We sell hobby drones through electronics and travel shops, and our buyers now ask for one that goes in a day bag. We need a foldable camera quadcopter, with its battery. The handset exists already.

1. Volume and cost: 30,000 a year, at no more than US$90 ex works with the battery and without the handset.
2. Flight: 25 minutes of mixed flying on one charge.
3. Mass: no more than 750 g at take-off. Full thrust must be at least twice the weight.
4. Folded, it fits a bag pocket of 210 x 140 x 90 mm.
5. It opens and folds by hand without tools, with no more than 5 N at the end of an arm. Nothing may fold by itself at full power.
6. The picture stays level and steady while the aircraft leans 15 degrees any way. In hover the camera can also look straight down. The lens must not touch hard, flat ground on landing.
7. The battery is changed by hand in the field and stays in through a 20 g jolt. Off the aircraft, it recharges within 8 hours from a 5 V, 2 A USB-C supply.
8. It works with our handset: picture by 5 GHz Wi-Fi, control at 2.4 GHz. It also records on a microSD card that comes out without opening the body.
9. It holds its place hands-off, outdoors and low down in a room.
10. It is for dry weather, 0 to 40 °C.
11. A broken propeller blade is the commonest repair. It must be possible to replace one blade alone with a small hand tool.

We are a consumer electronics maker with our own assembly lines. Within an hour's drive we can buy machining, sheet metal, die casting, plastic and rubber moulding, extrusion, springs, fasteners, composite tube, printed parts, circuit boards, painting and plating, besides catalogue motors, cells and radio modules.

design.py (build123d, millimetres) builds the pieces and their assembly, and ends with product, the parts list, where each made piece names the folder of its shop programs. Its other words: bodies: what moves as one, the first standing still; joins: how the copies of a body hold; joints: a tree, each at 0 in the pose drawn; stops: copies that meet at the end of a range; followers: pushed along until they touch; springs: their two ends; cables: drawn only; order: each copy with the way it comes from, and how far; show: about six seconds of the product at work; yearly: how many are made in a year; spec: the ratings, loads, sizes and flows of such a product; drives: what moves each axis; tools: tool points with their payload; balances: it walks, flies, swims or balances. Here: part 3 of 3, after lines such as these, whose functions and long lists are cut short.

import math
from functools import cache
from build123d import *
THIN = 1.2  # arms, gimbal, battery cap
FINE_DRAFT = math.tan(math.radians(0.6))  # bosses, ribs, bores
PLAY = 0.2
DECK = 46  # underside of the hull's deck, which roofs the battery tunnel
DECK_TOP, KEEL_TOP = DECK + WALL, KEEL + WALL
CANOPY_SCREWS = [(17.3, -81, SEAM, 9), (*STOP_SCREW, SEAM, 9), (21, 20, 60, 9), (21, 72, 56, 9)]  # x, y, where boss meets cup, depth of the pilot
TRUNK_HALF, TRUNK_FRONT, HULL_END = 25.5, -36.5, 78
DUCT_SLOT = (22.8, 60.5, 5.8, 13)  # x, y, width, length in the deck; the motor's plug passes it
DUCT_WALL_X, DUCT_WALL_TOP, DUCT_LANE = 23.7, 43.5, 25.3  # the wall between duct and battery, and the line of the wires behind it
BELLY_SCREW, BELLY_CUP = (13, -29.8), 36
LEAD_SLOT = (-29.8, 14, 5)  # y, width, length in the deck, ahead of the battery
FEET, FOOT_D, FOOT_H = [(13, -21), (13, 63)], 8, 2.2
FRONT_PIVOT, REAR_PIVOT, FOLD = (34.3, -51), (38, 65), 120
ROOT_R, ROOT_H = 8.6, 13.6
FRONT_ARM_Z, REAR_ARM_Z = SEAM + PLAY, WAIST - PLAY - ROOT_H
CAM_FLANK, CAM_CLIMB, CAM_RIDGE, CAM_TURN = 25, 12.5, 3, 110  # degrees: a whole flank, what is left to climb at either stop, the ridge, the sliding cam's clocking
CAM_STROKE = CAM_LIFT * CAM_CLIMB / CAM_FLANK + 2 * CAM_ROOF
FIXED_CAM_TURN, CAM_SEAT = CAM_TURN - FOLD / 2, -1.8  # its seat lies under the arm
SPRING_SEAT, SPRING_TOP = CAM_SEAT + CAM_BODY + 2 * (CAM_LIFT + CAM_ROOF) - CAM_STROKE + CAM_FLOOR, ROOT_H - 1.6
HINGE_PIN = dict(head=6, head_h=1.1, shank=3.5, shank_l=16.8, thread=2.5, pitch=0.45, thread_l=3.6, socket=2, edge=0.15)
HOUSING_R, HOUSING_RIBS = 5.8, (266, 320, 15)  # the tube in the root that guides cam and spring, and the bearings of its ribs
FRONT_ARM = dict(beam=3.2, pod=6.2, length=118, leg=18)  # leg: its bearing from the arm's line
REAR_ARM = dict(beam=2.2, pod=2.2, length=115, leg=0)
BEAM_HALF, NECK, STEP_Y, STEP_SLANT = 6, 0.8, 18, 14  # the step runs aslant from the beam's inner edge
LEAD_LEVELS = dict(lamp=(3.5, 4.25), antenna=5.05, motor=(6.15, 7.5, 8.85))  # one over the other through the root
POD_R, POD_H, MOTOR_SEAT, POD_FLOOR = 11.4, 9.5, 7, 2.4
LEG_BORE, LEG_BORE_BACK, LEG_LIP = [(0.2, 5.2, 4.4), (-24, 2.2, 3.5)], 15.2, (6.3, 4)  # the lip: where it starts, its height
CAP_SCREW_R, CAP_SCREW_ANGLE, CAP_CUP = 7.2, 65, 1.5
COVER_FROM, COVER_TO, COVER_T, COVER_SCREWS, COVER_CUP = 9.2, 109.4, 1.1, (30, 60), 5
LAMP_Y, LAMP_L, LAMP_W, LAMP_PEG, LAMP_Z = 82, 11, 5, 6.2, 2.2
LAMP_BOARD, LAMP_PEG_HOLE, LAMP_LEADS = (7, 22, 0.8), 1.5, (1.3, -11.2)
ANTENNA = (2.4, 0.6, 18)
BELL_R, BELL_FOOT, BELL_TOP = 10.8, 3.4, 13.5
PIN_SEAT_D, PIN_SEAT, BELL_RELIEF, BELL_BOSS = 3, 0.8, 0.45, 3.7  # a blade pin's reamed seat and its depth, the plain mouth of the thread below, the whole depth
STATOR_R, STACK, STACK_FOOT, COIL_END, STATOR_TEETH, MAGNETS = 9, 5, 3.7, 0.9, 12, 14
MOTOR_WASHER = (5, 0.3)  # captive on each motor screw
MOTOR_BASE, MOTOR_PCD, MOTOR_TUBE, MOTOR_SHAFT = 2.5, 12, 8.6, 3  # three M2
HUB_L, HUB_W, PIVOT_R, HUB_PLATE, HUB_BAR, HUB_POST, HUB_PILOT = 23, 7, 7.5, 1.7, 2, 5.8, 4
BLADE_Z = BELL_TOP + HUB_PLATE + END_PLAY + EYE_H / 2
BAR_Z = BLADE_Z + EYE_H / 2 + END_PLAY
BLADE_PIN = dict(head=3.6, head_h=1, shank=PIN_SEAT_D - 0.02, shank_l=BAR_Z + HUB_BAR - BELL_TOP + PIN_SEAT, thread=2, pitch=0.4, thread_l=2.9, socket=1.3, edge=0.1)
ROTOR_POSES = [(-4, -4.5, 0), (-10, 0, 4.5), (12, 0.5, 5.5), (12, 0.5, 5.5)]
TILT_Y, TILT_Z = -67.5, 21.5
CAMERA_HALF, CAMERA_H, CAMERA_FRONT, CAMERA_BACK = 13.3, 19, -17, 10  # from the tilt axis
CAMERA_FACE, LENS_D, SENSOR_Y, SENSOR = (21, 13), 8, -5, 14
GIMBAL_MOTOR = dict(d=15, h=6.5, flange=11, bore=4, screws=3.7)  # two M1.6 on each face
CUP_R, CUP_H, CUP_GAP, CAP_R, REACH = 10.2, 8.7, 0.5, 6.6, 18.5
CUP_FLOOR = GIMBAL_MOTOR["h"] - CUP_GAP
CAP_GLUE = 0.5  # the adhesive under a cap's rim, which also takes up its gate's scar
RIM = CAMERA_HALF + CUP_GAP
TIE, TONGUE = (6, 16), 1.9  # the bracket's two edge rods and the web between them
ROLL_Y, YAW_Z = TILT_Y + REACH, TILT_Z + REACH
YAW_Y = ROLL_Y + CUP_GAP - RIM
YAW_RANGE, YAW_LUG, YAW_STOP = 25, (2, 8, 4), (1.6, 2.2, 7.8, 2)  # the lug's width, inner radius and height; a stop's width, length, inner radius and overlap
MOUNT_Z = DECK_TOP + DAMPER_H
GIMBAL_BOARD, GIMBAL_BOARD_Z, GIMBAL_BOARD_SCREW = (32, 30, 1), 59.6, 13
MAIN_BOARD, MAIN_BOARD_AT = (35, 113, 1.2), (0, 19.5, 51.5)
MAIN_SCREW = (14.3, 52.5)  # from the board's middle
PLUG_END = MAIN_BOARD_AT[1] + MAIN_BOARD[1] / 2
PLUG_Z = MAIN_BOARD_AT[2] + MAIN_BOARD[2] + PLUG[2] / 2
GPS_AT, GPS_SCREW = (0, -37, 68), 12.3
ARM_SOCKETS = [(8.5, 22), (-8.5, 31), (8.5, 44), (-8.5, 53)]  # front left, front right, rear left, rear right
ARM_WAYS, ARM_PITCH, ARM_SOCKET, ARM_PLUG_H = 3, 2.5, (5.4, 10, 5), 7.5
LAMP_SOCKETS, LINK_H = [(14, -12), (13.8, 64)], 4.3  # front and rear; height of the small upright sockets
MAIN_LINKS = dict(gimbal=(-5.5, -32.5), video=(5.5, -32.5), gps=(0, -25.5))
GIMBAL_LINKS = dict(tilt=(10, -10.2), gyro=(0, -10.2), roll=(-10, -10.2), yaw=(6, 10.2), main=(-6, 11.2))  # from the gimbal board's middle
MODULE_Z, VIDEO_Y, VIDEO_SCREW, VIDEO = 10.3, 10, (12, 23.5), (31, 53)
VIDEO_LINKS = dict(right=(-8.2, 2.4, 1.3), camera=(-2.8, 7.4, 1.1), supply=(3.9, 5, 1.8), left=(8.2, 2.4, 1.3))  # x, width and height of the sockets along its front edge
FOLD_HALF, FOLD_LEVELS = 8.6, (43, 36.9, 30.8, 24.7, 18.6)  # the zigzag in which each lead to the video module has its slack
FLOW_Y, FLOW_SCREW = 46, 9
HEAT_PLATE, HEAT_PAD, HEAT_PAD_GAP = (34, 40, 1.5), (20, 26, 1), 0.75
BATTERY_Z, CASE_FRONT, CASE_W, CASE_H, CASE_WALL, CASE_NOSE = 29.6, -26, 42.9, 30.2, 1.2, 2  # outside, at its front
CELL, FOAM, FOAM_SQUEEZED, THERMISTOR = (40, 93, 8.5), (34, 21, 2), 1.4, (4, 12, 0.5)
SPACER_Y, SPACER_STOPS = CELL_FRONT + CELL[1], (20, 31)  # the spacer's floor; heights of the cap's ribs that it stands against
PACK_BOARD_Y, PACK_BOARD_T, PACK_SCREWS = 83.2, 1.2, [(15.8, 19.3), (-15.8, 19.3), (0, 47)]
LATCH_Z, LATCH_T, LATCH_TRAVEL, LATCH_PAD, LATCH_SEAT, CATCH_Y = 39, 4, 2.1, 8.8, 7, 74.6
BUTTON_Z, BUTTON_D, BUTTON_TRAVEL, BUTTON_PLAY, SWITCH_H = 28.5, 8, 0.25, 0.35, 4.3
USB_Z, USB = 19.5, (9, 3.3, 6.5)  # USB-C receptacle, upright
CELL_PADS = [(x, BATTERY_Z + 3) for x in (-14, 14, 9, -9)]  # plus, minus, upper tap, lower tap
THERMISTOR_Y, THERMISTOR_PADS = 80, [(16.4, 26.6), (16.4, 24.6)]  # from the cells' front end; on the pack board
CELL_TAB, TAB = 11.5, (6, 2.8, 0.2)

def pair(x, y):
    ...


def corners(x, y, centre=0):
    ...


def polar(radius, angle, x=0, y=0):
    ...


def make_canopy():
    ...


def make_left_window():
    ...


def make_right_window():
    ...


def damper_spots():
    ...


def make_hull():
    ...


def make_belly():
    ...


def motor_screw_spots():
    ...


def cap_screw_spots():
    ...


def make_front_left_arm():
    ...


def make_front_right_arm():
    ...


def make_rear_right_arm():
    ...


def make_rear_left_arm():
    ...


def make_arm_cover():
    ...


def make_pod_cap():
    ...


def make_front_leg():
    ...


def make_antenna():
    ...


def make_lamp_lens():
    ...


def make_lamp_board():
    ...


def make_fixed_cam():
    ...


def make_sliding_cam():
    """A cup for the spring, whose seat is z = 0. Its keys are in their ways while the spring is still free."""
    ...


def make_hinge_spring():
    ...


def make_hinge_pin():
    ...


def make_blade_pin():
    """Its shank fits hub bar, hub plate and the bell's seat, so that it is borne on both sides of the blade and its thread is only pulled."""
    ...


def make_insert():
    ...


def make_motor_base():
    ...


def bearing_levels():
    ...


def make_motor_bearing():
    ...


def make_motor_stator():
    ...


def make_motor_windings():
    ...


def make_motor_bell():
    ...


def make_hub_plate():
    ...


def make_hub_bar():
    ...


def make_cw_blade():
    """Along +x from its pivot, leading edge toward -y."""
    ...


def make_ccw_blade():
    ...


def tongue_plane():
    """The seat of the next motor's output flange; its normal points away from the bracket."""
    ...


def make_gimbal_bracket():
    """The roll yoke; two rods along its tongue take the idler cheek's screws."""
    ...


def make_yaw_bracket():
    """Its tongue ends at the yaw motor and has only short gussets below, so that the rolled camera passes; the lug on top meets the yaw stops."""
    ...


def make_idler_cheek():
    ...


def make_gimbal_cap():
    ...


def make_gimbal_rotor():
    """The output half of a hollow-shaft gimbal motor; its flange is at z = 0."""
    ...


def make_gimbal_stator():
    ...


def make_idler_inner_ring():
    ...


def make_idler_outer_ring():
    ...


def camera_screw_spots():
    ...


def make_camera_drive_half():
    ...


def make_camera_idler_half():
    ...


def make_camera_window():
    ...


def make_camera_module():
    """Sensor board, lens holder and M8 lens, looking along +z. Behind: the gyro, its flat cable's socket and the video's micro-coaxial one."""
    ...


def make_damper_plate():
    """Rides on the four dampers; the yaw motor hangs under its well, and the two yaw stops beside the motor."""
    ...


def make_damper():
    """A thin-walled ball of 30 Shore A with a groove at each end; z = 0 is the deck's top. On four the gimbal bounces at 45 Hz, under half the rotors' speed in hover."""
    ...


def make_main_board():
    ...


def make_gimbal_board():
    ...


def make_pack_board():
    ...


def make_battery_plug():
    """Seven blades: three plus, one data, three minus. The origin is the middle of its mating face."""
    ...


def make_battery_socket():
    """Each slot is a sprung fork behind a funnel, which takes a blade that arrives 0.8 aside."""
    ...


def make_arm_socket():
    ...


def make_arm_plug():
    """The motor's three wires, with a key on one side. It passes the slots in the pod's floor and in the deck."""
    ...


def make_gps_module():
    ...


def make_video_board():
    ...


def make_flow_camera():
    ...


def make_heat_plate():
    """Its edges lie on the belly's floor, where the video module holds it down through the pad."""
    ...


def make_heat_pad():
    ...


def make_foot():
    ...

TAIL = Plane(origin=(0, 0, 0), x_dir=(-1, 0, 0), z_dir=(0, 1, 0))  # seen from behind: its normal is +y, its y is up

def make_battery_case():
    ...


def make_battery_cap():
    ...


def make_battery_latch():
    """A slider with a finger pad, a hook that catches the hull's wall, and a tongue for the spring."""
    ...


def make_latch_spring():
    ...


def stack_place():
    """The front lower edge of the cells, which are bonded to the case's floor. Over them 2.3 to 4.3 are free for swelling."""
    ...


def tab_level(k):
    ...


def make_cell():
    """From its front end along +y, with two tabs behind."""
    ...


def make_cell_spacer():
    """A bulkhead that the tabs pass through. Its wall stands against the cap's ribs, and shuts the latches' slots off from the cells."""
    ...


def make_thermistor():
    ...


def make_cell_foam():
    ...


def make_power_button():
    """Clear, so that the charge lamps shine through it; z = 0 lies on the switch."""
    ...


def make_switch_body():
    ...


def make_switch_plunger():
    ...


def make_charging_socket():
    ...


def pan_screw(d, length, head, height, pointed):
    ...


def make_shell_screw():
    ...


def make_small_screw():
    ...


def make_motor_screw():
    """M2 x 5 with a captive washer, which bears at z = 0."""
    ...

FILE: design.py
def make_hub_screw():
    return pan_screw(2, 10, 4, 1.6, False)


def make_gimbal_screw():
    return pan_screw(1.6, 4, 3.2, 1.3, False)


# ---------------------------------------------------------------- where everything stands

UP, DOWN, AFT, AHEAD, LEFT, RIGHT = (0, 0, 1), (0, 0, -1), (0, 1, 0), (0, -1, 0), (1, 0, 0), (-1, 0, 0)
FLIP = Rot(180, 0, 0)


def spot(place, x=0, y=0, z=0):
    return [round(v, 3) for v in (place * Pos(x, y, z)).position]


class Arm:
    """The places on one of the four folded arms."""

    def __init__(self, number, name):
        self.number, self.name, self.front = number, name, name.startswith("front")
        self.side = 1 if name.endswith("left") else -1
        self.hand = self.side if self.front else -self.side  # 1: as drawn, and its rotor turns clockwise
        self.sizes, (x, y) = (FRONT_ARM, FRONT_PIVOT) if self.front else (REAR_ARM, REAR_PIVOT)
        self.root = Pos(self.side * x, y, FRONT_ARM_Z if self.front else REAR_ARM_Z) * Rot(Z=0 if self.front else 180)
        self.cover = self.root * Pos(self.hand * self.sizes["beam"], 0, 0)
        centre = self.root * Pos(self.hand * self.sizes["pod"], self.sizes["length"], 0)
        self.pod = centre * Rot(Z=90 - self.hand * self.sizes["leg"])
        self.motor = self.pod * Pos(Z=MOTOR_SEAT)
        bar, outer, inner = ROTOR_POSES[number - 1]
        self.rotor = centre * Pos(Z=MOTOR_SEAT) * Rot(Z=self.hand * bar)
        self.pivots = [self.rotor * Pos(self.hand * way * PIVOT_R, 0, 0) for way in (1, -1)]
        self.blades = [pivot * Pos(Z=BLADE_Z) * Rot(Z=self.hand * (angle - bar) - 90) for pivot, angle in zip(self.pivots, (outer, inner))]
        self.spread = (90 + bar - outer, 90 - bar + inner)  # how far each blade swings until it stands straight out
        self.socket = Pos(*ARM_SOCKETS[number - 1], MAIN_BOARD_AT[2] + MAIN_BOARD[2]) * Rot(Z=0 if self.front else 180)
        x, y = LAMP_SOCKETS[not self.front]
        self.lamp_socket = (self.side * x, y)

    def copy(self, piece, each=1):
        return [f"{piece}-{(self.number - 1) * each + k + 1}" for k in range(each)]

    def blade(self, k):
        return f"{'CW' if self.hand > 0 else 'CCW'} blade-{2 * (not self.front) + k + 1}"


ARMS = [Arm(k + 1, name) for k, name in enumerate(("front left", "front right", "rear left", "rear right"))]
FRONT_ARMS, REAR_ARMS = ARMS[:2], ARMS[2:]
ANTENNA_LEAN = math.degrees(math.atan(FINE_DRAFT))
ANTENNA_PLACE = Pos(LEG_BORE_BACK - 0.05, 0, 0) * Rot(Y=ANTENNA_LEAN) * Pos(Z=-ANTENNA[2] - 3)

CAMERA = Pos(0, TILT_Y, TILT_Z)
CAMERA_HALVES = [CAMERA * Plane(origin=(0, 0, 0), x_dir=AFT, z_dir=way).location for way in (LEFT, RIGHT)]
LOOKING = CAMERA * Plane.XZ.location
YOKE = Plane(origin=(RIM, TILT_Y, TILT_Z), x_dir=DOWN, z_dir=LEFT).location
IDLER = Plane(origin=(-RIM, TILT_Y, TILT_Z), x_dir=UP, z_dir=RIGHT).location
YAW_ARM = Plane(origin=(0, ROLL_Y + CUP_GAP, TILT_Z), x_dir=RIGHT, z_dir=AFT).location
GIMBAL_MOTORS = [YOKE * Pos(Z=-CUP_GAP), YOKE * tongue_plane().location, YAW_ARM * tongue_plane().location]  # tilt, roll, yaw
GIMBAL_GRIPS = [(THIN, 0), *2 * [(TONGUE + RIM * FINE_DRAFT, FINE_DRAFT)]]  # the wall that each rotor's screws pass through, and its taper
MOUNT = Pos(0, YAW_Y, MOUNT_Z)
GIMBAL_BOARD_PLACE = Pos(0, YAW_Y, GIMBAL_BOARD_Z)
PACK = TAIL.location * Pos(Z=PACK_BOARD_Y)  # the pack board's rear face
LATCH_Y = PACK_BOARD_Y + 2.3


def at_spots(place, spots, z, turn=Location()):
    return [place * Pos(x, y, z) * turn for x, y in spots]


if __name__ == "__main__":
    shell_screw, small_screw, gimbal_screw = make_shell_screw(), make_small_screw(), make_gimbal_screw()
    copies = lambda piece, places: [place * piece for place in places]
    world, motor_screws = Location(), pair(GIMBAL_MOTOR["screws"], 0)
    assembly = Compound(children=[
        Location() * make_hull(),  # Hull-1
        Location() * make_canopy(),  # Canopy-1
        Location() * make_belly(),  # Belly-1
        Location() * make_left_window(),  # Left window-1
        Location() * make_right_window(),  # Right window-1
        *copies(shell_screw, [place for x, y, z, _ in CANOPY_SCREWS for place in at_spots(world, pair(x, y), z - THIN, FLIP)]),  # Canopy screw
        *copies(shell_screw, at_spots(world, pair(*BELLY_SCREW), BELLY_CUP - THIN, FLIP)),  # Belly screw
        *copies(make_foot(), [place for foot in FEET for place in at_spots(world, pair(*foot), FOOT_H)]),  # Foot
        ARMS[0].root * make_front_left_arm(),  # Front left arm-1
        ARMS[1].root * make_front_right_arm(),  # Front right arm-1
        ARMS[2].root * make_rear_left_arm(),  # Rear left arm-1
        ARMS[3].root * make_rear_right_arm(),  # Rear right arm-1
        *copies(make_arm_cover(), [a.cover for a in ARMS]),  # Arm cover
        *copies(small_screw, [a.cover * Pos(0, y, COVER_CUP - THIN) * FLIP for a in ARMS for y in COVER_SCREWS]),  # Cover screw
        *copies(make_front_leg(), [a.pod for a in FRONT_ARMS]),  # Front leg
        *copies(make_pod_cap(), [a.pod for a in REAR_ARMS]),  # Pod cap
        *copies(small_screw, [place for a in ARMS for place in at_spots(a.pod, cap_screw_spots(), CAP_CUP - THIN, FLIP)]),  # Pod screw
        *copies(make_antenna(), [a.pod * ANTENNA_PLACE for a in FRONT_ARMS]),  # Antenna
        *copies(make_lamp_lens(), [a.cover * Pos(Y=LAMP_Y) for a in ARMS]),  # Lamp lens
        *copies(make_lamp_board(), [a.cover * Pos(0, LAMP_Y, LAMP_Z + LAMP_BOARD[2]) * Rot(Y=180) for a in ARMS]),  # Lamp board
        *copies(make_fixed_cam(), [a.root * Pos(Z=CAM_SEAT) * Rot(Z=a.hand * FIXED_CAM_TURN) for a in ARMS]),  # Fixed cam
        *copies(make_sliding_cam(), [a.root * Pos(Z=SPRING_SEAT) * Rot(Z=a.hand * CAM_TURN) * FLIP for a in ARMS]),  # Sliding cam
        *copies(make_hinge_spring(), [a.root * Pos(Z=SPRING_SEAT) for a in ARMS]),  # Hinge spring
        *copies(make_hinge_pin(), [a.root * Pos(Z=ROOT_H + PLAY - HINGE_PIN["shank_l"]) * FLIP for a in ARMS]),  # Hinge pin
        *copies(make_insert(), [a.root * Pos(Z=ROOT_H + PLAY) * FLIP for a in ARMS]),  # Hinge insert
        *copies(make_motor_base(), [a.motor for a in ARMS]),  # Motor base
        *copies(make_motor_stator(), [a.motor for a in ARMS]),  # Motor stator
        *copies(make_motor_windings(), [a.motor for a in ARMS]),  # Motor windings
        *copies(make_motor_bearing(), [a.motor * Pos(Z=z) for a in ARMS for z in bearing_levels()]),  # Motor bearing
        *copies(make_motor_bell(), [a.rotor for a in ARMS]),  # Motor bell
        *copies(make_motor_screw(), [place for a in ARMS for place in at_spots(a.motor, motor_screw_spots(), -POD_FLOOR, FLIP)]),  # Motor screw
        *copies(make_hub_plate(), [a.rotor * Pos(Z=BELL_TOP) for a in ARMS]),  # Hub plate
        *copies(make_hub_bar(), [a.rotor * Pos(Z=BAR_Z) for a in ARMS]),  # Hub bar
        *copies(make_hub_screw(), [a.rotor * Pos(Z=BAR_Z + HUB_BAR - 0.6) for a in ARMS]),  # Hub screw
        *copies(make_blade_pin(), [pivot * Pos(Z=BAR_Z + HUB_BAR) for a in ARMS for pivot in a.pivots]),  # Blade pin
        *copies(make_cw_blade(), [place for a in ARMS if a.hand > 0 for place in a.blades]),  # CW blade
        *copies(make_ccw_blade(), [place for a in ARMS if a.hand < 0 for place in a.blades]),  # CCW blade
        *copies(make_damper(), at_spots(world, damper_spots(), DECK_TOP)),  # Damper
        MOUNT * make_damper_plate(),  # Damper plate-1
        YAW_ARM * make_yaw_bracket(),  # Yaw bracket-1
        YOKE * make_gimbal_bracket(),  # Gimbal bracket-1
        IDLER * make_idler_cheek(),  # Idler cheek-1
        *copies(small_screw, at_spots(IDLER, pair(*TIE), THIN)),  # Idler screw
        IDLER * Pos(Z=0.4) * make_idler_inner_ring(),  # Idler inner ring-1
        IDLER * Pos(Z=0.4) * make_idler_outer_ring(),  # Idler outer ring-1
        *copies(make_gimbal_cap(), [place * Pos(Z=CUP_FLOOR + THIN + CAP_GLUE) for place in (YOKE, IDLER, YAW_ARM)]),  # Gimbal cap
        *copies(make_gimbal_rotor(), GIMBAL_MOTORS),  # Gimbal rotor
        *copies(make_gimbal_stator(), GIMBAL_MOTORS),  # Gimbal stator
        *copies(gimbal_screw, [m * Pos(x, y, -wall - taper * x) * FLIP for m, (wall, taper) in zip(GIMBAL_MOTORS, GIMBAL_GRIPS) for x, y in motor_screws]),  # Rotor screw
        *copies(gimbal_screw, [place for m in GIMBAL_MOTORS for place in at_spots(m, motor_screws, GIMBAL_MOTOR["h"] + THIN)]),  # Stator screw
        CAMERA_HALVES[0] * make_camera_drive_half(),  # Camera drive half-1
        CAMERA_HALVES[1] * make_camera_idler_half(),  # Camera idler half-1
        *copies(small_screw, at_spots(CAMERA_HALVES[1], camera_screw_spots(), THIN)),  # Camera screw
        LOOKING * Pos(Z=-SENSOR_Y) * make_camera_module(),  # Camera module-1
        LOOKING * Pos(Z=-CAMERA_FRONT) * make_camera_window(),  # Camera window-1
        GIMBAL_BOARD_PLACE * make_gimbal_board(),  # Gimbal board-1
        *copies(small_screw, at_spots(GIMBAL_BOARD_PLACE, pair(GIMBAL_BOARD_SCREW, 0), GIMBAL_BOARD[2])),  # Gimbal board screw
        Pos(MAIN_BOARD_AT) * make_main_board(),  # Main board-1
        *copies(small_screw, at_spots(Pos(MAIN_BOARD_AT), corners(*MAIN_SCREW), MAIN_BOARD[2])),  # Main board screw
        Pos(0, PLUG_END, PLUG_Z) * make_battery_plug(),  # Battery plug-1
        *copies(make_arm_socket(), [a.socket for a in ARMS]),  # Arm socket
        *copies(make_arm_plug(), [a.socket for a in ARMS]),  # Arm plug
        Pos(GPS_AT) * make_gps_module(),  # Satellite receiver-1
        *copies(small_screw, at_spots(Pos(GPS_AT), pair(GPS_SCREW, 0), 0, FLIP)),  # Receiver screw
        Pos(0, VIDEO_Y, KEEL_TOP) * make_heat_plate(),  # Heat plate-1
        Pos(0, VIDEO_Y, KEEL_TOP + HEAT_PLATE[2]) * make_heat_pad(),  # Heat pad-1
        Pos(0, VIDEO_Y, MODULE_Z) * make_video_board(),  # Video module-1
        Pos(0, FLOW_Y, MODULE_Z) * make_flow_camera(),  # Flow camera-1
        *copies(small_screw, at_spots(world, corners(*VIDEO_SCREW, VIDEO_Y) + pair(FLOW_SCREW, FLOW_Y), MODULE_Z + 1)),  # Module screw
        Location() * make_battery_case(),  # Battery case-1
        Location() * make_battery_cap(),  # Battery cap-1
        *copies(make_cell(), [stack_place() * Pos(Z=(k + 0.5) * CELL[2]) for k in range(3)]),  # Cell
        stack_place() * Pos(Z=1.5 * CELL[2]) * Rot(X=90) * make_cell_foam(),  # Cell foam-1

        stack_place() * Pos(0, THERMISTOR_Y, 3 * CELL[2]) * make_thermistor(),  # Cell thermistor-1
        Location() * make_cell_spacer(),  # Cell spacer-1
        PACK * Pos(Z=-PACK_BOARD_T) * make_pack_board(),  # Pack board-1
        *copies(small_screw, at_spots(PACK, PACK_SCREWS, -PACK_BOARD_T, FLIP)),  # Pack screw
        Pos(0, PLUG_END, PLUG_Z) * make_battery_socket(),  # Battery socket-1
        PACK * Pos(Y=USB_Z) * make_charging_socket(),  # Charging socket-1
        PACK * Pos(Y=BUTTON_Z) * make_switch_body(),  # Power switch-1
        PACK * Pos(Y=BUTTON_Z) * make_switch_plunger(),  # Switch plunger-1
        PACK * Pos(0, BUTTON_Z, SWITCH_H) * make_power_button(),  # Power button-1
        *copies(make_battery_latch(), [Pos(Z=LATCH_Z) * Rot(Y=angle) for angle in (0, 180)]),  # Battery latch
        Pos(-LATCH_SEAT, LATCH_Y, LATCH_Z) * Rot(Y=90) * make_latch_spring(),  # Latch spring-1
    ])


def numbers(piece, *which):
    return [f"{piece}-{k}" for k in which]


def made(material, finish, folder):
    return {"folder": folder, "material": material, "finish": finish}


def tapped(d, pitch, spots, start, end):
    return [{"male": False, "d": d, "pitch": pitch, "from": [x, y, start], "to": [x, y, end]} for x, y in spots]


def pin_thread(sizes):
    return [{"male": True, "d": sizes["thread"], "pitch": sizes["pitch"], "from": [0, 0, -sizes["shank_l"] - sizes["pitch"]], "to": [0, 0, -sizes["shank_l"] - sizes["thread_l"]]}]


SILVER, GREY, DARK, SMOKE = "#c9c9cb paint", "#b4b4b7 plastic", "#2b2b2d plastic", "#18181a plastic"
MOTOR = "brushless outrunner motor 1805, 1200 KV, 12.6 V 4.5 A in its propeller's wash and 7 A for seconds, with two ball bearings 683"
GIMBAL_DRIVE = "brushless gimbal motor 1503, hollow shaft, ball bearings, Hall angle sensor, 5 V 0.35 A"
SWITCH = "tactile switch 6 x 6 x 4.3, surface mount, 1.6 N"
SMALL_SCREWS = ("Cover screw", "Pod screw", "Idler screw", "Camera screw", "Gimbal board screw", "Main board screw", "Receiver screw", "Module screw", "Pack screw")

PIECES = {
    "Hull": made("ABS", GREY, "hull"),
    "Canopy": made("ABS", SILVER, "canopy"),
    "Belly": made("ABS", GREY, "belly"),
    "Left window": made("PC", SMOKE, "left_window"),
    "Right window": made("PC", SMOKE, "right_window"),
    **{f"{a.name.capitalize()} arm": made("ABS", GREY, a.name.replace(" ", "_") + "_arm") for a in ARMS},
    "Arm cover": made("ABS", GREY, "arm_cover"),
    "Front leg": made("ABS", GREY, "front_leg"),
    "Pod cap": made("ABS", GREY, "pod_cap"),
    "Lamp lens": made("PC", "clear", "lamp_lens"),
    "Lamp board": made("FR4", "white", "lamp_board"),
    "Fixed cam": made("acetal (POM)", "white plastic", "fixed_cam"),
    "Sliding cam": made("acetal (POM)", "white plastic", "sliding_cam"),
    "Hinge spring": made("spring steel", "blackened steel", "hinge_spring"),
    "Hinge pin": {**made("cold-heading steel C10C", "nickel", "hinge_pin"), "threads": pin_thread(HINGE_PIN)},
    "Blade pin": {**made("bolt steel 23MnB4", "nickel", "blade_pin"), "threads": pin_thread(BLADE_PIN)},
    "Hub plate": made("PA6-GF30", "#454547 plastic", "hub_plate"),
    "Hub bar": made("PA6-GF30", "#555557 plastic", "hub_bar"),
    "CW blade": made("PA6-GF30", "#767678 plastic", "cw_blade"),
    "CCW blade": made("PA6-GF30", "#767678 plastic", "ccw_blade"),
    "Damper": made("silicone", "black rubber", "damper"),
    "Damper plate": made("ABS", DARK, "damper_plate"),
    "Gimbal bracket": made("ABS", DARK, "gimbal_bracket"),
    "Yaw bracket": made("ABS", DARK, "yaw_bracket"),
    "Idler cheek": made("ABS", DARK, "idler_cheek"),
    "Gimbal cap": made("ABS", DARK, "gimbal_cap"),
    "Camera drive half": made("ABS", DARK, "camera_drive_half"),
    "Camera idler half": made("ABS", DARK, "camera_idler_half"),
    "Camera window": made("PC", "clear", "camera_window"),
    "Gimbal board": made("FR4", "black", "gimbal_board"),
    "Main board": made("FR4", "black", "main_board"),
    "Pack board": made("FR4", "green", "pack_board"),
    "Heat plate": made("aluminium 6063-T6", "black anodised", "heat_plate"),
    "Heat pad": made("silicone", "#8fa3b8 rubber", "heat_pad"),
    "Battery case": made("ABS V0", DARK, "battery_case"),
    "Battery cap": made("ABS V0", GREY, "battery_cap"),
    "Battery latch": made("ABS", DARK, "battery_latch"),
    "Latch spring": made("stainless steel 304", "stainless steel", "latch_spring"),
    "Cell spacer": made("ABS V0", DARK, "cell_spacer"),
    "Cell foam": made("foam", "black foam", "cell_foam"),
    "Power button": made("PC", "clear", "power_button"),
    "Motor base": {"bought": MOTOR, "material": "aluminium", "finish": "aluminium", "grams": 1.2, "threads": tapped(2, 0.4, motor_screw_spots(), 0, MOTOR_BASE)},
    "Motor stator": {"bought": MOTOR, "material": "silicon steel", "finish": "#3f6b45 paint", "grams": 4.6},
    "Motor windings": {"bought": MOTOR, "material": "copper", "finish": "copper", "grams": 4.5},
    "Motor bearing": {"bought": MOTOR, "material": "steel", "finish": "steel", "grams": 0.45},
    "Motor bell": {"bought": MOTOR, "material": "aluminium and steel", "finish": "aluminium", "grams": 8,
                   "threads": tapped(2, 0.4, pair(PIVOT_R, 0), BELL_TOP - PIN_SEAT - BELL_RELIEF, BELL_TOP - BELL_BOSS) + tapped(2, 0.4, [(0, 0)], BELL_TOP + 1.5, BELL_TOP - 3.5)},
    "Gimbal rotor": {"bought": GIMBAL_DRIVE, "material": "aluminium and steel", "finish": "black anodised", "grams": 2.8, "threads": tapped(1.6, 0.35, pair(GIMBAL_MOTOR["screws"], 0), 0, 3.2)},
    "Gimbal stator": {"bought": GIMBAL_DRIVE, "material": "aluminium and copper", "finish": "black anodised", "grams": 3.2,
                      "threads": tapped(1.6, 0.35, pair(GIMBAL_MOTOR["screws"], 0), GIMBAL_MOTOR["h"], GIMBAL_MOTOR["h"] - 3.2)},
    "Idler inner ring": {"bought": "BEARING 683"},
    "Idler outer ring": {"bought": "BEARING 683"},
    "Camera module": {"bought": "gimbal camera module, 8 megapixel, M8 lens, with a six-axis gyro on its board", "material": "glass and plastic", "finish": "black plastic", "grams": 3.5},
    "Satellite receiver": {"bought": "satellite receiver module with 18 mm patch antenna and compass, 5 V 0.05 A", "material": "ceramic and FR4", "finish": "#d9c9a8 plastic", "grams": 9},
    "Video module": {"bought": "5 GHz Wi-Fi video and 2.4 GHz control radio module with microSD socket, 5 V 2.5 W", "material": "FR4", "finish": "#c9c23a plastic", "grams": 9},
    "Flow camera": {"bought": "optical-flow camera module, 3.3 V 0.1 W", "material": "FR4", "finish": "black plastic", "grams": 1.5},
    "Antenna": {"bought": "strip antenna 2.4 and 5 GHz, self-adhesive, with coaxial lead", "material": "FR4", "finish": "black plastic", "grams": 0.1},
    "Cell": {"bought": "lithium polymer pouch cell 854093, 3.7 V, 3800 mAh, 10 C", "material": "foil pouch, lithium polymer", "finish": "silver foil", "grams": 72},
    "Cell thermistor": {"bought": "film NTC thermistor 10k, with two leads", "material": "polyimide", "finish": "#b8651e plastic", "grams": 0.1},
    "Battery plug": {"bought": "battery blade plug, 7 ways, 2.5 mm pitch, 10 A a blade, keyed", "material": "PBT and brass", "finish": "black plastic", "grams": 1.8},
    "Battery socket": {"bought": "battery blade socket, 7 ways, 2.5 mm pitch, 10 A a blade, keyed", "material": "PBT and bronze", "finish": "black plastic", "grams": 1.8},
    "Arm socket": {"bought": "wire-to-board socket, 3 ways, 2.5 mm pitch, 8 A, keyed, latching", "material": "PA66 and brass", "finish": "white plastic", "grams": 0.3},
    "Arm plug": {"bought": "crimp plug, 3 ways, 2.5 mm pitch, 8 A, keyed, latching", "material": "PA66 and bronze", "finish": "white plastic", "grams": 0.4},
    "Charging socket": {"bought": "USB-C receptacle, upright, 5 V 3 A", "material": "stainless steel", "finish": "stainless steel", "grams": 0.5},
    "Power switch": {"bought": SWITCH, "material": "pa6", "finish": "black plastic", "grams": 0.25},
    "Switch plunger": {"bought": SWITCH, "material": "pom", "finish": "grey plastic", "grams": 0.03},
    "Foot": {"bought": "self-adhesive rubber foot 8 x 2.2, 1 kg", "material": "silicone", "finish": "black rubber", "grams": 0.1},
    "Hinge insert": {"bought": "INSERT M2.5x4"},
    "Canopy screw": {"bought": "TAPPING 2x6"},
    "Belly screw": {"bought": "TAPPING 2x6"},
    **{name: {"bought": "TAPPING 1.7x5"} for name in SMALL_SCREWS},
    "Motor screw": {"bought": "pan head screw M2x5 with captive washer, ISO 10644", "material": "steel", "finish": "zinc steel", "grams": 0.25,
                    "threads": [{"male": True, "d": 2, "pitch": 0.4, "from": [0, 0, 0], "to": [0, 0, MOTOR_WASHER[1] - 5]}]},
    "Hub screw": {"bought": "ISO7045 M2x10"},
    "Rotor screw": {"bought": "ISO7045 M1.6x4"},
    "Stator screw": {"bought": "ISO7045 M1.6x4"},
}

BODIES = {
    "frame": ["Hull-1"],
    "yaw arm": ["Yaw bracket-1", "Gimbal rotor-3", "Gimbal stator-2", "Gimbal cap-3", *numbers("Rotor screw", 5, 6), *numbers("Stator screw", 3, 4)],
    "yoke": ["Gimbal bracket-1", "Gimbal rotor-2", "Gimbal stator-1", "Idler cheek-1", "Idler outer ring-1", *numbers("Gimbal cap", 1, 2), *numbers("Idler screw", 1, 2),
             *numbers("Rotor screw", 3, 4), *numbers("Stator screw", 1, 2)],
    "camera": ["Camera drive half-1", "Camera idler half-1", "Camera module-1", "Camera window-1", "Gimbal rotor-1", "Idler inner ring-1", *numbers("Camera screw", 1, 2), *numbers("Rotor screw", 1, 2)],
    "battery": ["Battery case-1", "Battery cap-1", "Pack board-1", "Battery socket-1", "Charging socket-1", "Power switch-1", "Latch spring-1", *numbers("Cell", 1, 2, 3),
                "Cell foam-1", "Cell thermistor-1", "Cell spacer-1", *numbers("Pack screw", 1, 2, 3)],
    "left latch": ["Battery latch-1"],
    "right latch": ["Battery latch-2"],
    "button": ["Power button-1", "Switch plunger-1"],
}
# Every machine screw and both kinds of shoulder pin go in with a medium thread locker that suits plastics.
# The cams' lobes and keys and the hinges' spigots are greased for life with a silicone and PTFE grease, NLGI 2.
JOINS = [
    ["Left window-1", "Canopy-1", "glue"], ["Right window-1", "Canopy-1", "glue"],
    *[[foot, "Belly-1", "glue"] for foot in numbers("Foot", 1, 2, 3, 4)],
    *[[damper, holder, "snap"] for damper in numbers("Damper", 1, 2, 3, 4) for holder in ("Hull-1", "Damper plate-1")],
    ["Gimbal cap-1", "Gimbal bracket-1", "glue"], ["Gimbal cap-2", "Idler cheek-1", "glue"], ["Gimbal cap-3", "Yaw bracket-1", "glue"],  # a peelable adhesive ring
    ["Idler outer ring-1", "Idler cheek-1", "glue"], ["Idler inner ring-1", "Camera idler half-1", "glue"], ["Camera window-1", "Camera drive half-1", "glue"],
    ["Camera module-1", "Camera drive half-1", "glue"],  # a bead along the ribs that grip its board
    ["Battery plug-1", "Main board-1", "solder"],
    ["Heat pad-1", "Heat plate-1", "glue"],  # it sticks by its own tack
    ["Battery cap-1", "Battery case-1", "weld"],  # ultrasonic; the energy director, which melts away, is left off
    ["Cell-1", "Battery case-1", "glue"],  # a film of silicone adhesive on the floor
    ["Cell-1", "Cell-2", "glue"], ["Cell-3", "Cell-2", "glue"], ["Cell foam-1", "Cell-2", "glue"], ["Cell thermistor-1", "Cell-3", "glue"],  # double-sided tape
    *[[part, "Pack board-1", "solder"] for part in ("Battery socket-1", "Charging socket-1", "Power switch-1")],
]
UNFOLDED = {f"{a.name} fold": FOLD for a in ARMS}
JOINTS = [
    {"name": "gimbal yaw", "type": "hinge", "on": "frame", "moves": "yaw arm", "at": spot(GIMBAL_MOTORS[2]), "axis": UP, "range": [-YAW_RANGE, YAW_RANGE], "after": UNFOLDED},
    {"name": "gimbal roll", "type": "hinge", "on": "yaw arm", "moves": "yoke", "at": spot(GIMBAL_MOTORS[1]), "axis": AFT, "range": [-25, 25]},
    {"name": "gimbal tilt", "type": "hinge", "on": "yoke", "moves": "camera", "at": spot(GIMBAL_MOTORS[0]), "axis": LEFT, "range": [-20, 90]},
    {"name": "battery", "type": "slide", "on": "frame", "moves": "battery", "at": [0, HULL_END, BATTERY_Z], "axis": AFT, "range": [0, HULL_END - CASE_FRONT], "comes_out": True,
     "after": {"left latch": LATCH_TRAVEL, "right latch": LATCH_TRAVEL}, "holds_by": ["Battery latch-1", "Hull-1"]},
    *[{"name": name, "type": "slide", "on": "battery", "moves": name, "at": [-way[0] * 15, LATCH_Y, LATCH_Z], "axis": way, "range": [0, LATCH_TRAVEL]} for name, way in (("left latch", RIGHT), ("right latch", LEFT))],
    {"name": "power button", "type": "slide", "on": "battery", "moves": "button", "at": spot(PACK, 0, BUTTON_Z, SWITCH_H), "axis": AHEAD, "range": [0, BUTTON_TRAVEL]},  # it also has BUTTON_PLAY outward
]
# 16 N mm an ampere, and 0.35 A through 14 ohm at most; weight asks under 1 N mm
DRIVES = [{"joint": f"gimbal {axis}", "by": [f"Gimbal stator-{k}", f"Gimbal rotor-{k}"], "rated": 0.004, "peak": 0.0055, "speed": 120} for k, axis in ((1, "tilt"), (2, "roll"), (3, "yaw"))]
STOPS = [{"joint": name, "at": end, "between": [latch, "Battery cap-1"]} for name, latch in (("left latch", "Battery latch-1"), ("right latch", "Battery latch-2")) for end in (0, LATCH_TRAVEL)]
STOPS += [{"joint": "gimbal yaw", "at": end, "between": ["Yaw bracket-1", "Damper plate-1"]} for end in (-YAW_RANGE, YAW_RANGE)]
SPRINGS = [{"copy": "Latch spring-1", "from": ["right latch", [-LATCH_SEAT, LATCH_Y, LATCH_Z]], "to": ["left latch", [LATCH_SEAT, LATCH_Y, LATCH_Z]]}]
FOLLOWERS = []

for a in ARMS:
    shell, upper, lower = f"{a.name.capitalize()} arm-1", *(("Canopy-1", "Hull-1") if a.front else ("Hull-1", "Belly-1"))
    a.shell, a.cap = shell, f"Front leg-{a.number}" if a.front else f"Pod cap-{a.number - 2}"
    a.stator = [*a.copy("Motor base"), *a.copy("Motor stator"), *a.copy("Motor windings"), *a.copy("Motor bearing", 2)]
    arm_body, cam_body, rotor_body, fold, cams = f"{a.name} arm", f"{a.name} cam", f"{a.name} rotor", f"{a.name} fold", a.copy("Sliding cam") + a.copy("Fixed cam")
    BODIES[arm_body] = [shell, a.cap, *a.stator, *a.copy("Arm cover"), *a.copy("Cover screw", 2), *a.copy("Pod screw", 2), *a.copy("Motor screw", 3), *a.copy("Lamp lens"),
                        *a.copy("Lamp board"), *a.copy("Hinge spring"), *a.copy("Antenna") * a.front]
    BODIES[cam_body] = a.copy("Sliding cam")
    BODIES[rotor_body] = [*a.copy("Motor bell"), *a.copy("Hub plate"), *a.copy("Hub bar"), *a.copy("Hub screw"), *a.copy("Blade pin", 2)]
    JOINS += [
        [*a.copy("Hinge insert"), upper, "press"],  # knurled, and melted in
        [*a.copy("Arm socket"), "Main board-1", "solder"],
        [*a.copy("Arm plug"), *a.copy("Arm socket"), "press"],  # held by its contacts and its own latch
    ]
    JOINS += [[*a.copy("Antenna"), a.cap, "glue"]] * a.front
    JOINTS += [
        {"name": fold, "type": "hinge", "on": "frame", "moves": arm_body, "at": spot(a.root), "axis": [0, 0, -a.hand], "range": [0, FOLD], "holds_by": cams,
         **({} if a.front else {"after": {f"{b.name} fold": FOLD for b in FRONT_ARMS}})},
        {"name": cam_body, "type": "slide", "on": arm_body, "moves": cam_body, "at": spot(a.root, z=SPRING_SEAT), "axis": UP, "range": [0, CAM_STROKE + PLAY]},
        {"name": rotor_body, "type": "hinge", "on": arm_body, "moves": rotor_body, "at": spot(a.motor), "axis": [0, 0, -a.hand], "after": UNFOLDED},
    ]
    for k, which in enumerate(("outer", "inner")):
        name = f"{a.name} {which} blade"
        BODIES[name] = [a.blade(k)]
        JOINTS.append({"name": name, "type": "hinge", "on": rotor_body, "moves": name, "at": spot(a.blades[k]), "axis": [0, 0, a.hand * (1 - 2 * k)], "range": [0, a.spread[k] + 90],
                       "holds_by": "load", "after": UNFOLDED})  # free on its pin, and flung straight by 95 N at full speed
    STOPS += [{"joint": fold, "at": end, "between": [shell, upper if a.front else lower]} for end in (0, FOLD)]
    SPRINGS.append({"copy": a.copy("Hinge spring")[0], "from": [cam_body, spot(a.root, z=SPRING_SEAT)], "to": [arm_body, spot(a.root, z=SPRING_TOP)]})
    FOLLOWERS.append({"joint": cam_body, "between": cams, "toward": -1})
    # 8 N mm an ampere, 0.3 A of it idle: hover takes 2.7 A at 5,700 rpm; 7 A gives 4.4 N at 9,500 rpm
    DRIVES.append({"joint": rotor_body, "by": a.copy("Motor base") + a.copy("Motor bell"), "rated": 0.033, "peak": 0.053, "speed": 57000})


def lead(d, finish, way, bend=None):
    """A cable along straight runs between corners (body, place), with round bends."""
    bodies, points = [body for body, _ in way], [Vector(*place) for _, place in way]
    runs = [b - a for a, b in zip(points, points[1:])]
    turns = [0, *(math.tan(math.radians(a.get_angle(b)) / 2) for a, b in zip(runs, runs[1:])), 0]
    stops = [(bodies[0], points[0], runs[0])]
    for k in range(1, len(runs)):
        radius = min(bend or 6 * d, *(runs[j].length / max(turns[j] + turns[j + 1], 0.001) for j in (k - 1, k)))
        into, out, reach = runs[k - 1].normalized(), runs[k].normalized(), radius * turns[k]
        apex = [(bodies[k], points[k] + (out - into).normalized() * (math.hypot(radius, reach) - radius), into + out)] if turns[k] > 0.6 else []
        stops += [(bodies[k], points[k] - into * reach, into), *apex, (bodies[k], points[k] + out * reach, out)]
    stops.append((bodies[-1], points[-1], runs[-1]))
    stops = [stop for stop, after in zip(stops, stops[1:]) if (stop[1] - after[1]).length > 0.4] + stops[-1:]
    return {"d": d, "finish": finish, "through": [[body, [round(v, 2) for v in point], [round(v, 3) for v in run.normalized()]] for body, point, run in stops]}


def fixed(*places):
    return [("frame", place) for place in places]


def through_root(a, x, z):
    """Along the arm at x from its middle, round the cam's tube at height z, out of the root's window and back in a loop that takes up the fold."""
    body, lane, beam = f"{a.name} arm", (HOUSING_R + ROOT_R - THIN) / 2 - 0.05, a.sizes["beam"]
    touch = polar(lane, 100)
    turn = polar(3.5, 10, *touch)
    inside = [(beam + x, COVER_SCREWS[0] - 4), (turn[0], STEP_Y - 1), turn, touch, polar(lane / math.cos(math.radians(40)), 140)]
    loop = [(-lane, -11, 0), (-15, -11, 0)] if a.front else [(-lane, -9.3, 0), (DUCT_LANE - REAR_PIVOT[0], -9.3, 4.6)]
    return [(body, spot(a.root, a.hand * u, v, z)) for u, v in inside] + fixed(*[spot(a.root, a.hand * u, v, z + rise) for u, v, rise in loop])


def up_the_duct(a, loop_end, y):
    """A rear arm's wire runs forward behind the duct's wall, and at y rises through the deck."""
    x, _, z = loop_end
    return [[x, y, z + 2], [x - 0.35 * a.side, y, DECK + 1]]


def motor_lead(a, k, colour):
    """Red, yellow and black lie alike on every motor, and go to ways 1, 2 and 3 of every plug."""
    body, end, across, level = f"{a.name} arm", a.sizes["length"], 1.6 * (k - 1), LEAD_LEVELS["motor"][k]
    way = [(body, spot(a.pod, -6, across, z)) for z in (MOTOR_SEAT + STACK_FOOT - COIL_END, 2.3)]
    way += [(body, spot(a.cover, *place)) for place in ((-across, end - 14, 2.3), (a.hand - across, LAMP_Y + 12.5, level - 1), (a.hand * 2.9, LAMP_Y + 6, level))]
    way += through_root(a, 2.9, level)
    (x, _, z), pin = way[-1][1], spot(a.socket, 0, (k - 1) * ARM_PITCH, ARM_PLUG_H - 1)
    over = pin[2] + 5.5 + 1.4 * k
    if a.front:
        run = [[x, -44, z], [a.side * 17.5, -24, z + 4], [pin[0], 8, over]]
    else:
        y = DUCT_SLOT[1] + 1.6 * (k - 1)
        run = [*up_the_duct(a, way[-1][1], y), [a.side * 19, y, over]]
    return lead(1.3, f"{colour} rubber", way + fixed(*run, [*pin[:2], over], pin), 6.55)


def lamp_lead(a, k, colour):
    """White is plus and blue the return, at every plug and on every lamp board, which lies alike in left and right arms."""
    on_beam = lambda x, y, z: (f"{a.name} arm", spot(a.cover, a.hand * x, y, z))
    across, pad, level = a.hand * (1 - 2 * k) * LAMP_LEADS[0], LAMP_Y + LAMP_LEADS[1], LEAD_LEVELS["lamp"][k]
    way = [on_beam(across, pad, LAMP_Z + LAMP_BOARD[2]), on_beam(across, pad, 5.6 + 1.2 * k), on_beam(1.7, pad - 5.5, 4.2 + k), on_beam(3.2, COVER_SCREWS[1] + 2, level), *through_root(a, 3.2, level)]
    (x, _, z), top = way[-1][1], MAIN_BOARD_AT[2] + MAIN_BOARD[2]
    pin, over = (a.lamp_socket[0] + a.side * (k - 0.5), a.lamp_socket[1]), top + LINK_H + 2.4 + 0.8 * k
    if a.front:
        run = [[x, -44, z], [x, -30, z + 2], [x, pin[1] - 8, over]]
    else:
        y = DUCT_SLOT[1] - 4.4 + k
        run = [*up_the_duct(a, way[-1][1], y), [a.side * 21, y, over]]
    return lead(0.7, f"{colour} rubber", way + fixed(*run, [*pin, over], [*pin, top]), 6.55)


def to_video(link, x, lane, z=DECK_TOP + 1.6):
    """Down through the deck at x, to and fro in one of four lanes ahead of the battery, and under it to a socket of the video module.
    The zigzag pays out 65 mm, so that the belly can lie aside while the lead is plugged."""
    y, (end, _, height) = LEAD_SLOT[0] + 1.2 * (lane - 1.5), VIDEO_LINKS[link]
    turns = [x, *(math.copysign(FOLD_HALF, end) * (-1) ** k for k in range(len(FOLD_LEVELS) - 1)), end]
    zigzag = [[u, y, level] for k, level in enumerate(FOLD_LEVELS) for u in turns[k : k + 2]]
    low = MODULE_Z + 1.1 + height / 2
    return fixed([x, y, z], *zigzag, [end, y, low], [end, VIDEO_Y - VIDEO[1] / 2 + 1, low])


def antenna_lead(a):
    body, end, level, low = f"{a.name} arm", a.sizes["length"], LEAD_LEVELS["antenna"], DECK_TOP + 1.9
    top = spot(ANTENNA_PLACE, -ANTENNA[1] - 0.4, 0, ANTENNA[2] - 3)
    way = [(body, place) for place in (spot(a.pod, *top), spot(a.pod, top[0], 0, 1.2), spot(a.pod, -3, 0, 1.2), spot(a.cover, a.hand * 3.9, end - 13, 2), spot(a.cover, a.hand * 4, end - 28, level))]
    way += through_root(a, 3.8, level)
    x, slot = way[-1][1][0], a.side * 2.4
    way += fixed([x - 1.2 * a.side, -55, FRONT_ARM_Z + level], [x - 2.5 * a.side, -42, low], [slot, -42, low])
    return lead(0.8, "grey rubber", way + to_video(a.name.split()[1], slot, 1.5 + a.side / 2, low), 6.55)


def arm_leads(a):
    return [*(motor_lead(a, k, colour) for k, colour in enumerate(("red", "yellow", "black"))), *(lamp_lead(a, k, colour) for k, colour in enumerate(("white", "blue"))),
            *([antenna_lead(a)] if a.front else [])]


def along_bracket(body, place, x, out, start=None):
    """A cable's way through a gimbal bracket, from its own motor to the next one's hollow shaft. out: how far it lies outside the middle of each bend."""
    floor, tongue = CUP_FLOOR + 0.5 + out / 4 if x > 0 else CUP_FLOOR + 0.6 + out, REACH - 4.2 + out * (x < 0)
    start = start or [(-out, floor), (10, floor)]
    return [(body, spot(place, x, y, z)) for y, z in (*start, (tongue, 0), (tongue, -RIM - out))]


def gimbal_leads():
    """The video's micro-coaxial bundle lies on one side of each hollow shaft, and the flat cables lie stacked on the other."""
    round_x, flat_x, beside = 1.05, -0.7, [(GIMBAL_MOTOR["d"] / 2, CUP_FLOOR - 1.5), (10, CUP_FLOOR - 1.5)]
    under, top, edge = GIMBAL_BOARD_Z - 1.6, GIMBAL_BOARD_Z + GIMBAL_BOARD[2], GIMBAL_BOARD[1] / 2 + 2

    def from_camera(z, x, out):
        return [("camera", spot(CAMERA, *place)) for place in ((2.25, SENSOR_Y + 1.2, z), (4.6, SENSOR_Y + 1.2, z), (9.6, -out, -x))]

    def to_board(link, out):
        u, v = GIMBAL_LINKS[link]
        far, z = YAW_Y + math.copysign(edge, v), under - out
        return fixed([-flat_x, YAW_Y - out, z], [u, YAW_Y + math.copysign(8, v), z], [u, far, z], [u, far, top + 1], [u, YAW_Y + v + math.copysign(2, v), top + 1])

    video = from_camera(-2.8, round_x, 0.6) + along_bracket("yoke", YOKE, round_x, 0.6) + along_bracket("yaw arm", YAW_ARM, round_x, 0.6)
    video += fixed([-round_x, YAW_Y - 0.6, under - 0.6], [-3, YAW_Y + 12, under - 0.6], [-3, -42.5, under - 0.6], [-0.8, -38, DECK_TOP + 2.4]) + to_video("camera", -0.8, 0, DECK_TOP + 2.4)
    gyro = from_camera(3.8, flat_x, 0.15) + along_bracket("yoke", YOKE, flat_x, 0.15) + along_bracket("yaw arm", YAW_ARM, flat_x, 0.45) + to_board("gyro", 0.45)
    tilt = along_bracket("yoke", YOKE, flat_x, -0.15, beside) + along_bracket("yaw arm", YAW_ARM, flat_x, 0.15) + to_board("tilt", 0.15)
    roll = along_bracket("yaw arm", YAW_ARM, flat_x, -0.15, beside) + to_board("roll", -0.15)
    yaw = fixed([-flat_x, YAW_Y + 0.45, YAW_Z + GIMBAL_MOTOR["h"] - 1]) + to_board("yaw", -0.45)
    return [lead(1, "black rubber", video, 3.05), *(lead(0.3, "#b8651e plastic", way) for way in (gyro, tilt, roll, yaw))]


def board_leads():
    main, high, gimbal_top = MAIN_BOARD_AT[2] + MAIN_BOARD[2], MAIN_BOARD_AT[2] + 9, GIMBAL_BOARD_Z + GIMBAL_BOARD[2]
    (gx, gy), (vx, vy), (sx, sy), (u, v) = *MAIN_LINKS.values(), GIMBAL_LINKS["main"]
    over, receiver = gimbal_top + LINK_H + 3.2, GPS_AT[1] + 9
    gimbal = fixed([gx, gy, main], [gx, gy, high], [-13, gy - 6, high], [-14, YAW_Y + v, over], [u, YAW_Y + v, over], [u, YAW_Y + v, gimbal_top])
    video = fixed([vx, vy, main], [vx, vy, high], [vx - 2, -39.6, high], [0.8, -39.6, DECK_TOP + 2.4]) + to_video("supply", 0.8, 3, DECK_TOP + 2.4)
    gps = fixed([sx, sy, main], [sx, sy, high - 0.5], [-3.3, 12, high - 0.5], [3.3, 12, high + 1], [0, receiver, high + 1], [0, receiver, GPS_AT[2] - 3])  # its loop lets the canopy lie aside
    flow = fixed([0, VIDEO_Y + VIDEO[1] / 2 - 1.25, MODULE_Z + 1.8], [0, FLOW_Y - 6, MODULE_Z + 1.7])
    return [*(lead(1, "black rubber", way, 3.05) for way in (gimbal, video, gps)), lead(0.3, "#b8651e plastic", flow)]


def cell_leads():
    """Three cells in series, with two nickel straps from tab to tab. Plus, minus, both taps and the thermistor's leads lie in loops of 50 mm
    behind the spacer: they are soldered to the board, and the board is screwed in, while the cap lies beside the case."""
    tip, face, (low, middle, high) = SPACER_Y + TAB[1] + 0.2, PACK_BOARD_Y - PACK_BOARD_T, (tab_level(k) for k in range(3))
    (plus, level), (minus, _), *taps = CELL_PADS
    wire = lambda d, finish, *places: lead(d, finish, [("battery", place) for place in places])
    leads = [
        wire(2, "red rubber", [-CELL_TAB, tip - 0.7, high + 1.2], [-1, tip, high + 1.2], [-1, tip + 1.6, low], [plus, tip + 2.2, low], [plus, tip + 3, level], [plus, face, level]),
        wire(2, "black rubber", [CELL_TAB, tip - 0.7, low + 1.1], [1.5, tip, low + 1.1], [1.5, tip, high + 5.9], [minus, tip, high + 5.9], [minus, tip + 4, level], [minus, face, level]),
    ]
    for (x, _), colour in zip(taps, ("blue", "white")):
        side, y = math.copysign(1, x), tip + 4.8
        loop = [(CELL_TAB, middle), (CELL_TAB, low - 1), (2.8, low - 1), (2.8, level + 6.2), (abs(x), level + 6.2), (abs(x), level)]
        leads.append(wire(1, f"{colour} rubber", [side * CELL_TAB, tip, middle], *[[side * u, y, z] for u, z in loop], [x, face, level]))
        leads.append(wire(0.3, "nickel", *[[side * CELL_TAB, v, z] for v, z in ((tip - 1.5, middle), (tip + 0.2, middle), (tip + 0.2, middle + side * CELL[2]), (tip - 1.5, middle + side * CELL[2]))]))
    for k, (x, z) in enumerate(reversed(THERMISTOR_PADS)):
        u, y, slit = 0.6 * k - 0.3, tip + 5.9, tab_level(2.6)
        start = spot(stack_place(), u, THERMISTOR_Y + THERMISTOR[1] / 2, 3 * CELL[2] + THERMISTOR[2] / 2)
        leads.append(wire(0.4, "black rubber", start, [u, SPACER_Y - 2, slit], [u, y, slit], [u, y, low + 2 + k], [9 - k, y, low + 2 + k], [9 - k, y, z], [x, y, z], [x, face, z]))
    return leads


def put(copies, way=None, travel=15):
    return {"put": copies if isinstance(copies, list) else [copies], **({"from": way, "travel": travel} if way else {})}


def group(name, *steps):
    return {"group": name, "steps": list(steps)}


def propeller_steps(a):
    """The hub is closed over both blades, which lie one over the other, and goes on the bell as one."""
    return [group(f"{a.name} propeller", put(a.copy("Hub plate")), put(a.blade(1), UP), put(a.blade(0), UP), put(a.copy("Hub bar"), UP)), put(f"@{a.name} propeller", UP),
            put(a.copy("Blade pin", 2), UP), put(a.copy("Hub screw"), UP)]


def arm_steps(a):
    leg = [group(f"{a.name} leg", put(a.cap), put(a.copy("Antenna"), UP, 30)), put(f"@{a.name} leg", DOWN)] if a.front else [put(a.cap, DOWN)]
    lamp = group(f"{a.name} cover", put(a.copy("Arm cover")), put(a.copy("Lamp lens"), UP), put(a.copy("Lamp board"), UP))
    return [group(a.name, put(a.shell), put(a.stator + a.copy("Motor bell"), UP), put(a.copy("Motor screw", 3), DOWN), lamp, put(f"@{a.name} cover", DOWN), put(a.copy("Cover screw", 2), DOWN),
                  *leg, put(a.copy("Pod screw", 2), DOWN), put(a.copy("Hinge spring"), DOWN), put(a.copy("Sliding cam"), DOWN), *([] if a.front else propeller_steps(a))),
            put(f"@{a.name}", UP if a.front else DOWN, 70 if a.front else 45)]


AIRCRAFT = [
    put("Hull-1"),
    put(numbers("Hinge insert", 3, 4), DOWN),
    put(numbers("Damper", 1, 2, 3, 4), UP),
    put("Damper plate-1", UP),
    group("gimbal", put("Yaw bracket-1"), put(["Gimbal rotor-3", "Gimbal stator-3"], UP), put(numbers("Rotor screw", 5, 6), DOWN, 6),
          group("yoke", put("Gimbal bracket-1"), put(["Gimbal rotor-2", "Gimbal stator-2"], AFT), put(numbers("Rotor screw", 3, 4), AHEAD),
                group("camera", put("Camera drive half-1"), put(["Gimbal rotor-1", "Gimbal stator-1"], LEFT), put(numbers("Rotor screw", 1, 2), RIGHT), put("Camera module-1", RIGHT),
                      put("Camera idler half-1", RIGHT), put(numbers("Camera screw", 1, 2), RIGHT, 20), put("Camera window-1", AHEAD), put(["Idler inner ring-1", "Idler outer ring-1"], RIGHT)),
                put("@camera", RIGHT, 40), put(numbers("Stator screw", 1, 2), LEFT), put("Gimbal cap-1", LEFT),
                put("Idler cheek-1", RIGHT), put(numbers("Idler screw", 1, 2), RIGHT), put("Gimbal cap-2", RIGHT)),
          put("@yoke", AHEAD, 40), put(numbers("Stator screw", 3, 4), AFT), put("Gimbal cap-3", AFT)),
    put("@gimbal", DOWN, 25),
    put(numbers("Stator screw", 5, 6), UP),
    put("Gimbal board-1", UP), put(numbers("Gimbal board screw", 1, 2), UP),
    group("main board", put("Main board-1"), put(["Battery plug-1", *numbers("Arm socket", 1, 2, 3, 4)], UP)),
    put("@main board", UP), put(numbers("Main board screw", 1, 2, 3, 4), UP),
    put(numbers("Fixed cam", 1, 2), UP),
    *[step for a in FRONT_ARMS for step in arm_steps(a)],
    put(numbers("Arm plug", 1, 2, 3, 4), UP),  # the rear arms come with their plugs, and hang on their leads until the canopy is on
    group("canopy", put("Canopy-1"), put(numbers("Hinge insert", 1, 2), DOWN, 20), put("Left window-1", DOWN), put("Right window-1", DOWN),
          put("Satellite receiver-1", DOWN, 25), put(numbers("Receiver screw", 1, 2), DOWN, 25)),
    put("@canopy", UP, 30), put(numbers("Canopy screw", *range(1, 9)), DOWN, 20), put(numbers("Hinge pin", 1, 2), DOWN, 25),
    *[step for a in REAR_ARMS for step in arm_steps(a)],
    group("belly", put("Belly-1"), put(numbers("Foot", 1, 2, 3, 4), DOWN), put("Heat plate-1", UP, 30), put("Heat pad-1", UP, 30), put(["Video module-1", "Flow camera-1"], UP, 30),
          put(numbers("Module screw", *range(1, 7)), UP, 25), put(numbers("Fixed cam", 3, 4), UP, 20)),
    put("@belly", DOWN, 35), put(numbers("Belly screw", 1, 2), DOWN, 40), put(numbers("Hinge pin", 3, 4), DOWN, 25),
    *[step for a in FRONT_ARMS for step in propeller_steps(a)],
]
ORDER = [
    put("Battery case-1"),
    group("cells", put("Cell-2"), put("Cell-1", DOWN), put("Cell-3", UP), put("Cell foam-1", AHEAD), put("Cell thermistor-1", UP), put("Cell spacer-1", AFT)),
    put("@cells", AFT, 105),
    group("battery cap", put("Battery cap-1"), put("Power button-1", AHEAD),
          group("latches", put("Battery latch-1"), put("Latch spring-1", RIGHT), put("Battery latch-2", RIGHT)), put("@latches", AHEAD),
          group("pack board", put("Pack board-1"), put(["Power switch-1", "Switch plunger-1"], AFT), put("Charging socket-1", AFT), put("Battery socket-1", AHEAD)),
          put("@pack board", AHEAD, 25), put(numbers("Pack screw", 1, 2, 3), AHEAD)),
    put("@battery cap", AFT),
    group("aircraft", *AIRCRAFT),
    # it is the battery that slides into the aircraft, whose edge pushes the latches in by their ramps
    {**put("@aircraft", AHEAD, 120), "aside": {"Battery latch-1": [-LATCH_TRAVEL, 0, 0], "Battery latch-2": [LATCH_TRAVEL, 0, 0]}},
]

BLADES_OUT = {f"{a.name} {which} blade": angle for a in ARMS for which, angle in zip(("outer", "inner"), a.spread)}
SHOW = [
    {"move": {f"{a.name} fold": FOLD for a in FRONT_ARMS}, "seconds": 1},
    {"move": {f"{a.name} fold": FOLD for a in REAR_ARMS}, "seconds": 1},
    {"move": BLADES_OUT, "seconds": 0.7},
    {"light": True, "seconds": 0.3},
    {"move": {**{f"{a.name} rotor": 720 for a in ARMS}, "gimbal yaw": 22, "gimbal roll": 22, "gimbal tilt": 20}, "seconds": 1.2, "steady": True},
    {"move": {**{f"{a.name} rotor": 1440 for a in ARMS}, "gimbal yaw": -22, "gimbal roll": -22, "gimbal tilt": 45}, "seconds": 1.2, "steady": True},
    {"move": {**{f"{a.name} rotor": 2160 for a in ARMS}, "gimbal yaw": 0, "gimbal roll": 0, "gimbal tilt": 90}, "seconds": 1.2, "steady": True},
]

product = {
    "name": "Folding camera quadcopter",
    "yearly": 30000,
    "pieces": PIECES,
    "bodies": BODIES,
    "joins": JOINS,
    "joints": JOINTS,
    "drives": DRIVES,
    "stops": STOPS,
    "followers": FOLLOWERS,
    "springs": SPRINGS,
    "tools": [{"on": "Camera window-1", "at": spot(CAMERA, 0, CAMERA_FRONT - 1), "payload_kg": 0}],
    "balances": True,
    # Rails
    #   11.1 V (12.6 full), 7 A in hover and 28 A at most: three cells, the pack board's 30 A fuse, switch and protection, three blades each way to the main board
    #   5 V, 2 A: step-down converter on the main board, for video module, gimbal board, receiver and lamps
    #   3.3 V, 0.3 A: regulators on the main and gimbal boards, for processors and sensors
    #   5 V, 2 A in: USB-C on the battery, whose charger gives the cells 0.65 A
    # Loads
    #   each rotor motor, 7 A peak: its own controller, gate driver and six-transistor bridge on the main board, three wires through the arm and its fold;
    #     diagonal motors have the same order of phases; each controller reports its speed back to the flight processor; no brake, no encoder
    #   each lamp: a transistor on the main board, two wires to a plug of their own
    #   each gimbal motor and its Hall sensor: a bridge on the gimbal board, a six-core flat cable through the hollow shafts
    #   the camera's gyro: the gimbal's processor, by a fourth flat cable with a stacking plug that fits no motor's socket
    #   the cells' thermistor: the pack's monitor, which stops charge and discharge
    #   handset: the video module's 2.4 GHz receiver; camera: the video module, by a micro-coaxial bundle; flow camera: by a flat cable; the two leg antennas: by coaxial leads
    #   gimbal board, video module and satellite receiver: one sleeved lead each from the main board, with supply and serial pair
    #   the flat cables are printed strips 2.4 wide with tails 3.5 wide; end on, the gyro's plug is 2.6 x 0.9 and the bundle's 2.5 x 1.1: all pass the 4 mm shafts
    #   stop: the firmware cuts the bridges; the power button opens the pack's switch, and pulling the battery isolates all
    "cables": [*[cable for a in ARMS for cable in arm_leads(a)], *gimbal_leads(), *board_leads(), *cell_leads()],
    "order": ORDER,
    "show": SHOW,
    "spec": {
        "grams": 640,
        "volts": 11.1, "watts": 85, "run_hours": 0.42,
        "size": [None, None, 80],
        "loads": [{"on": a.copy("Motor base")[0], "newtons": 4.4, "way": UP, "at": spot(a.motor)} for a in ARMS],  # full thrust, nearly three times the weight
    },
}
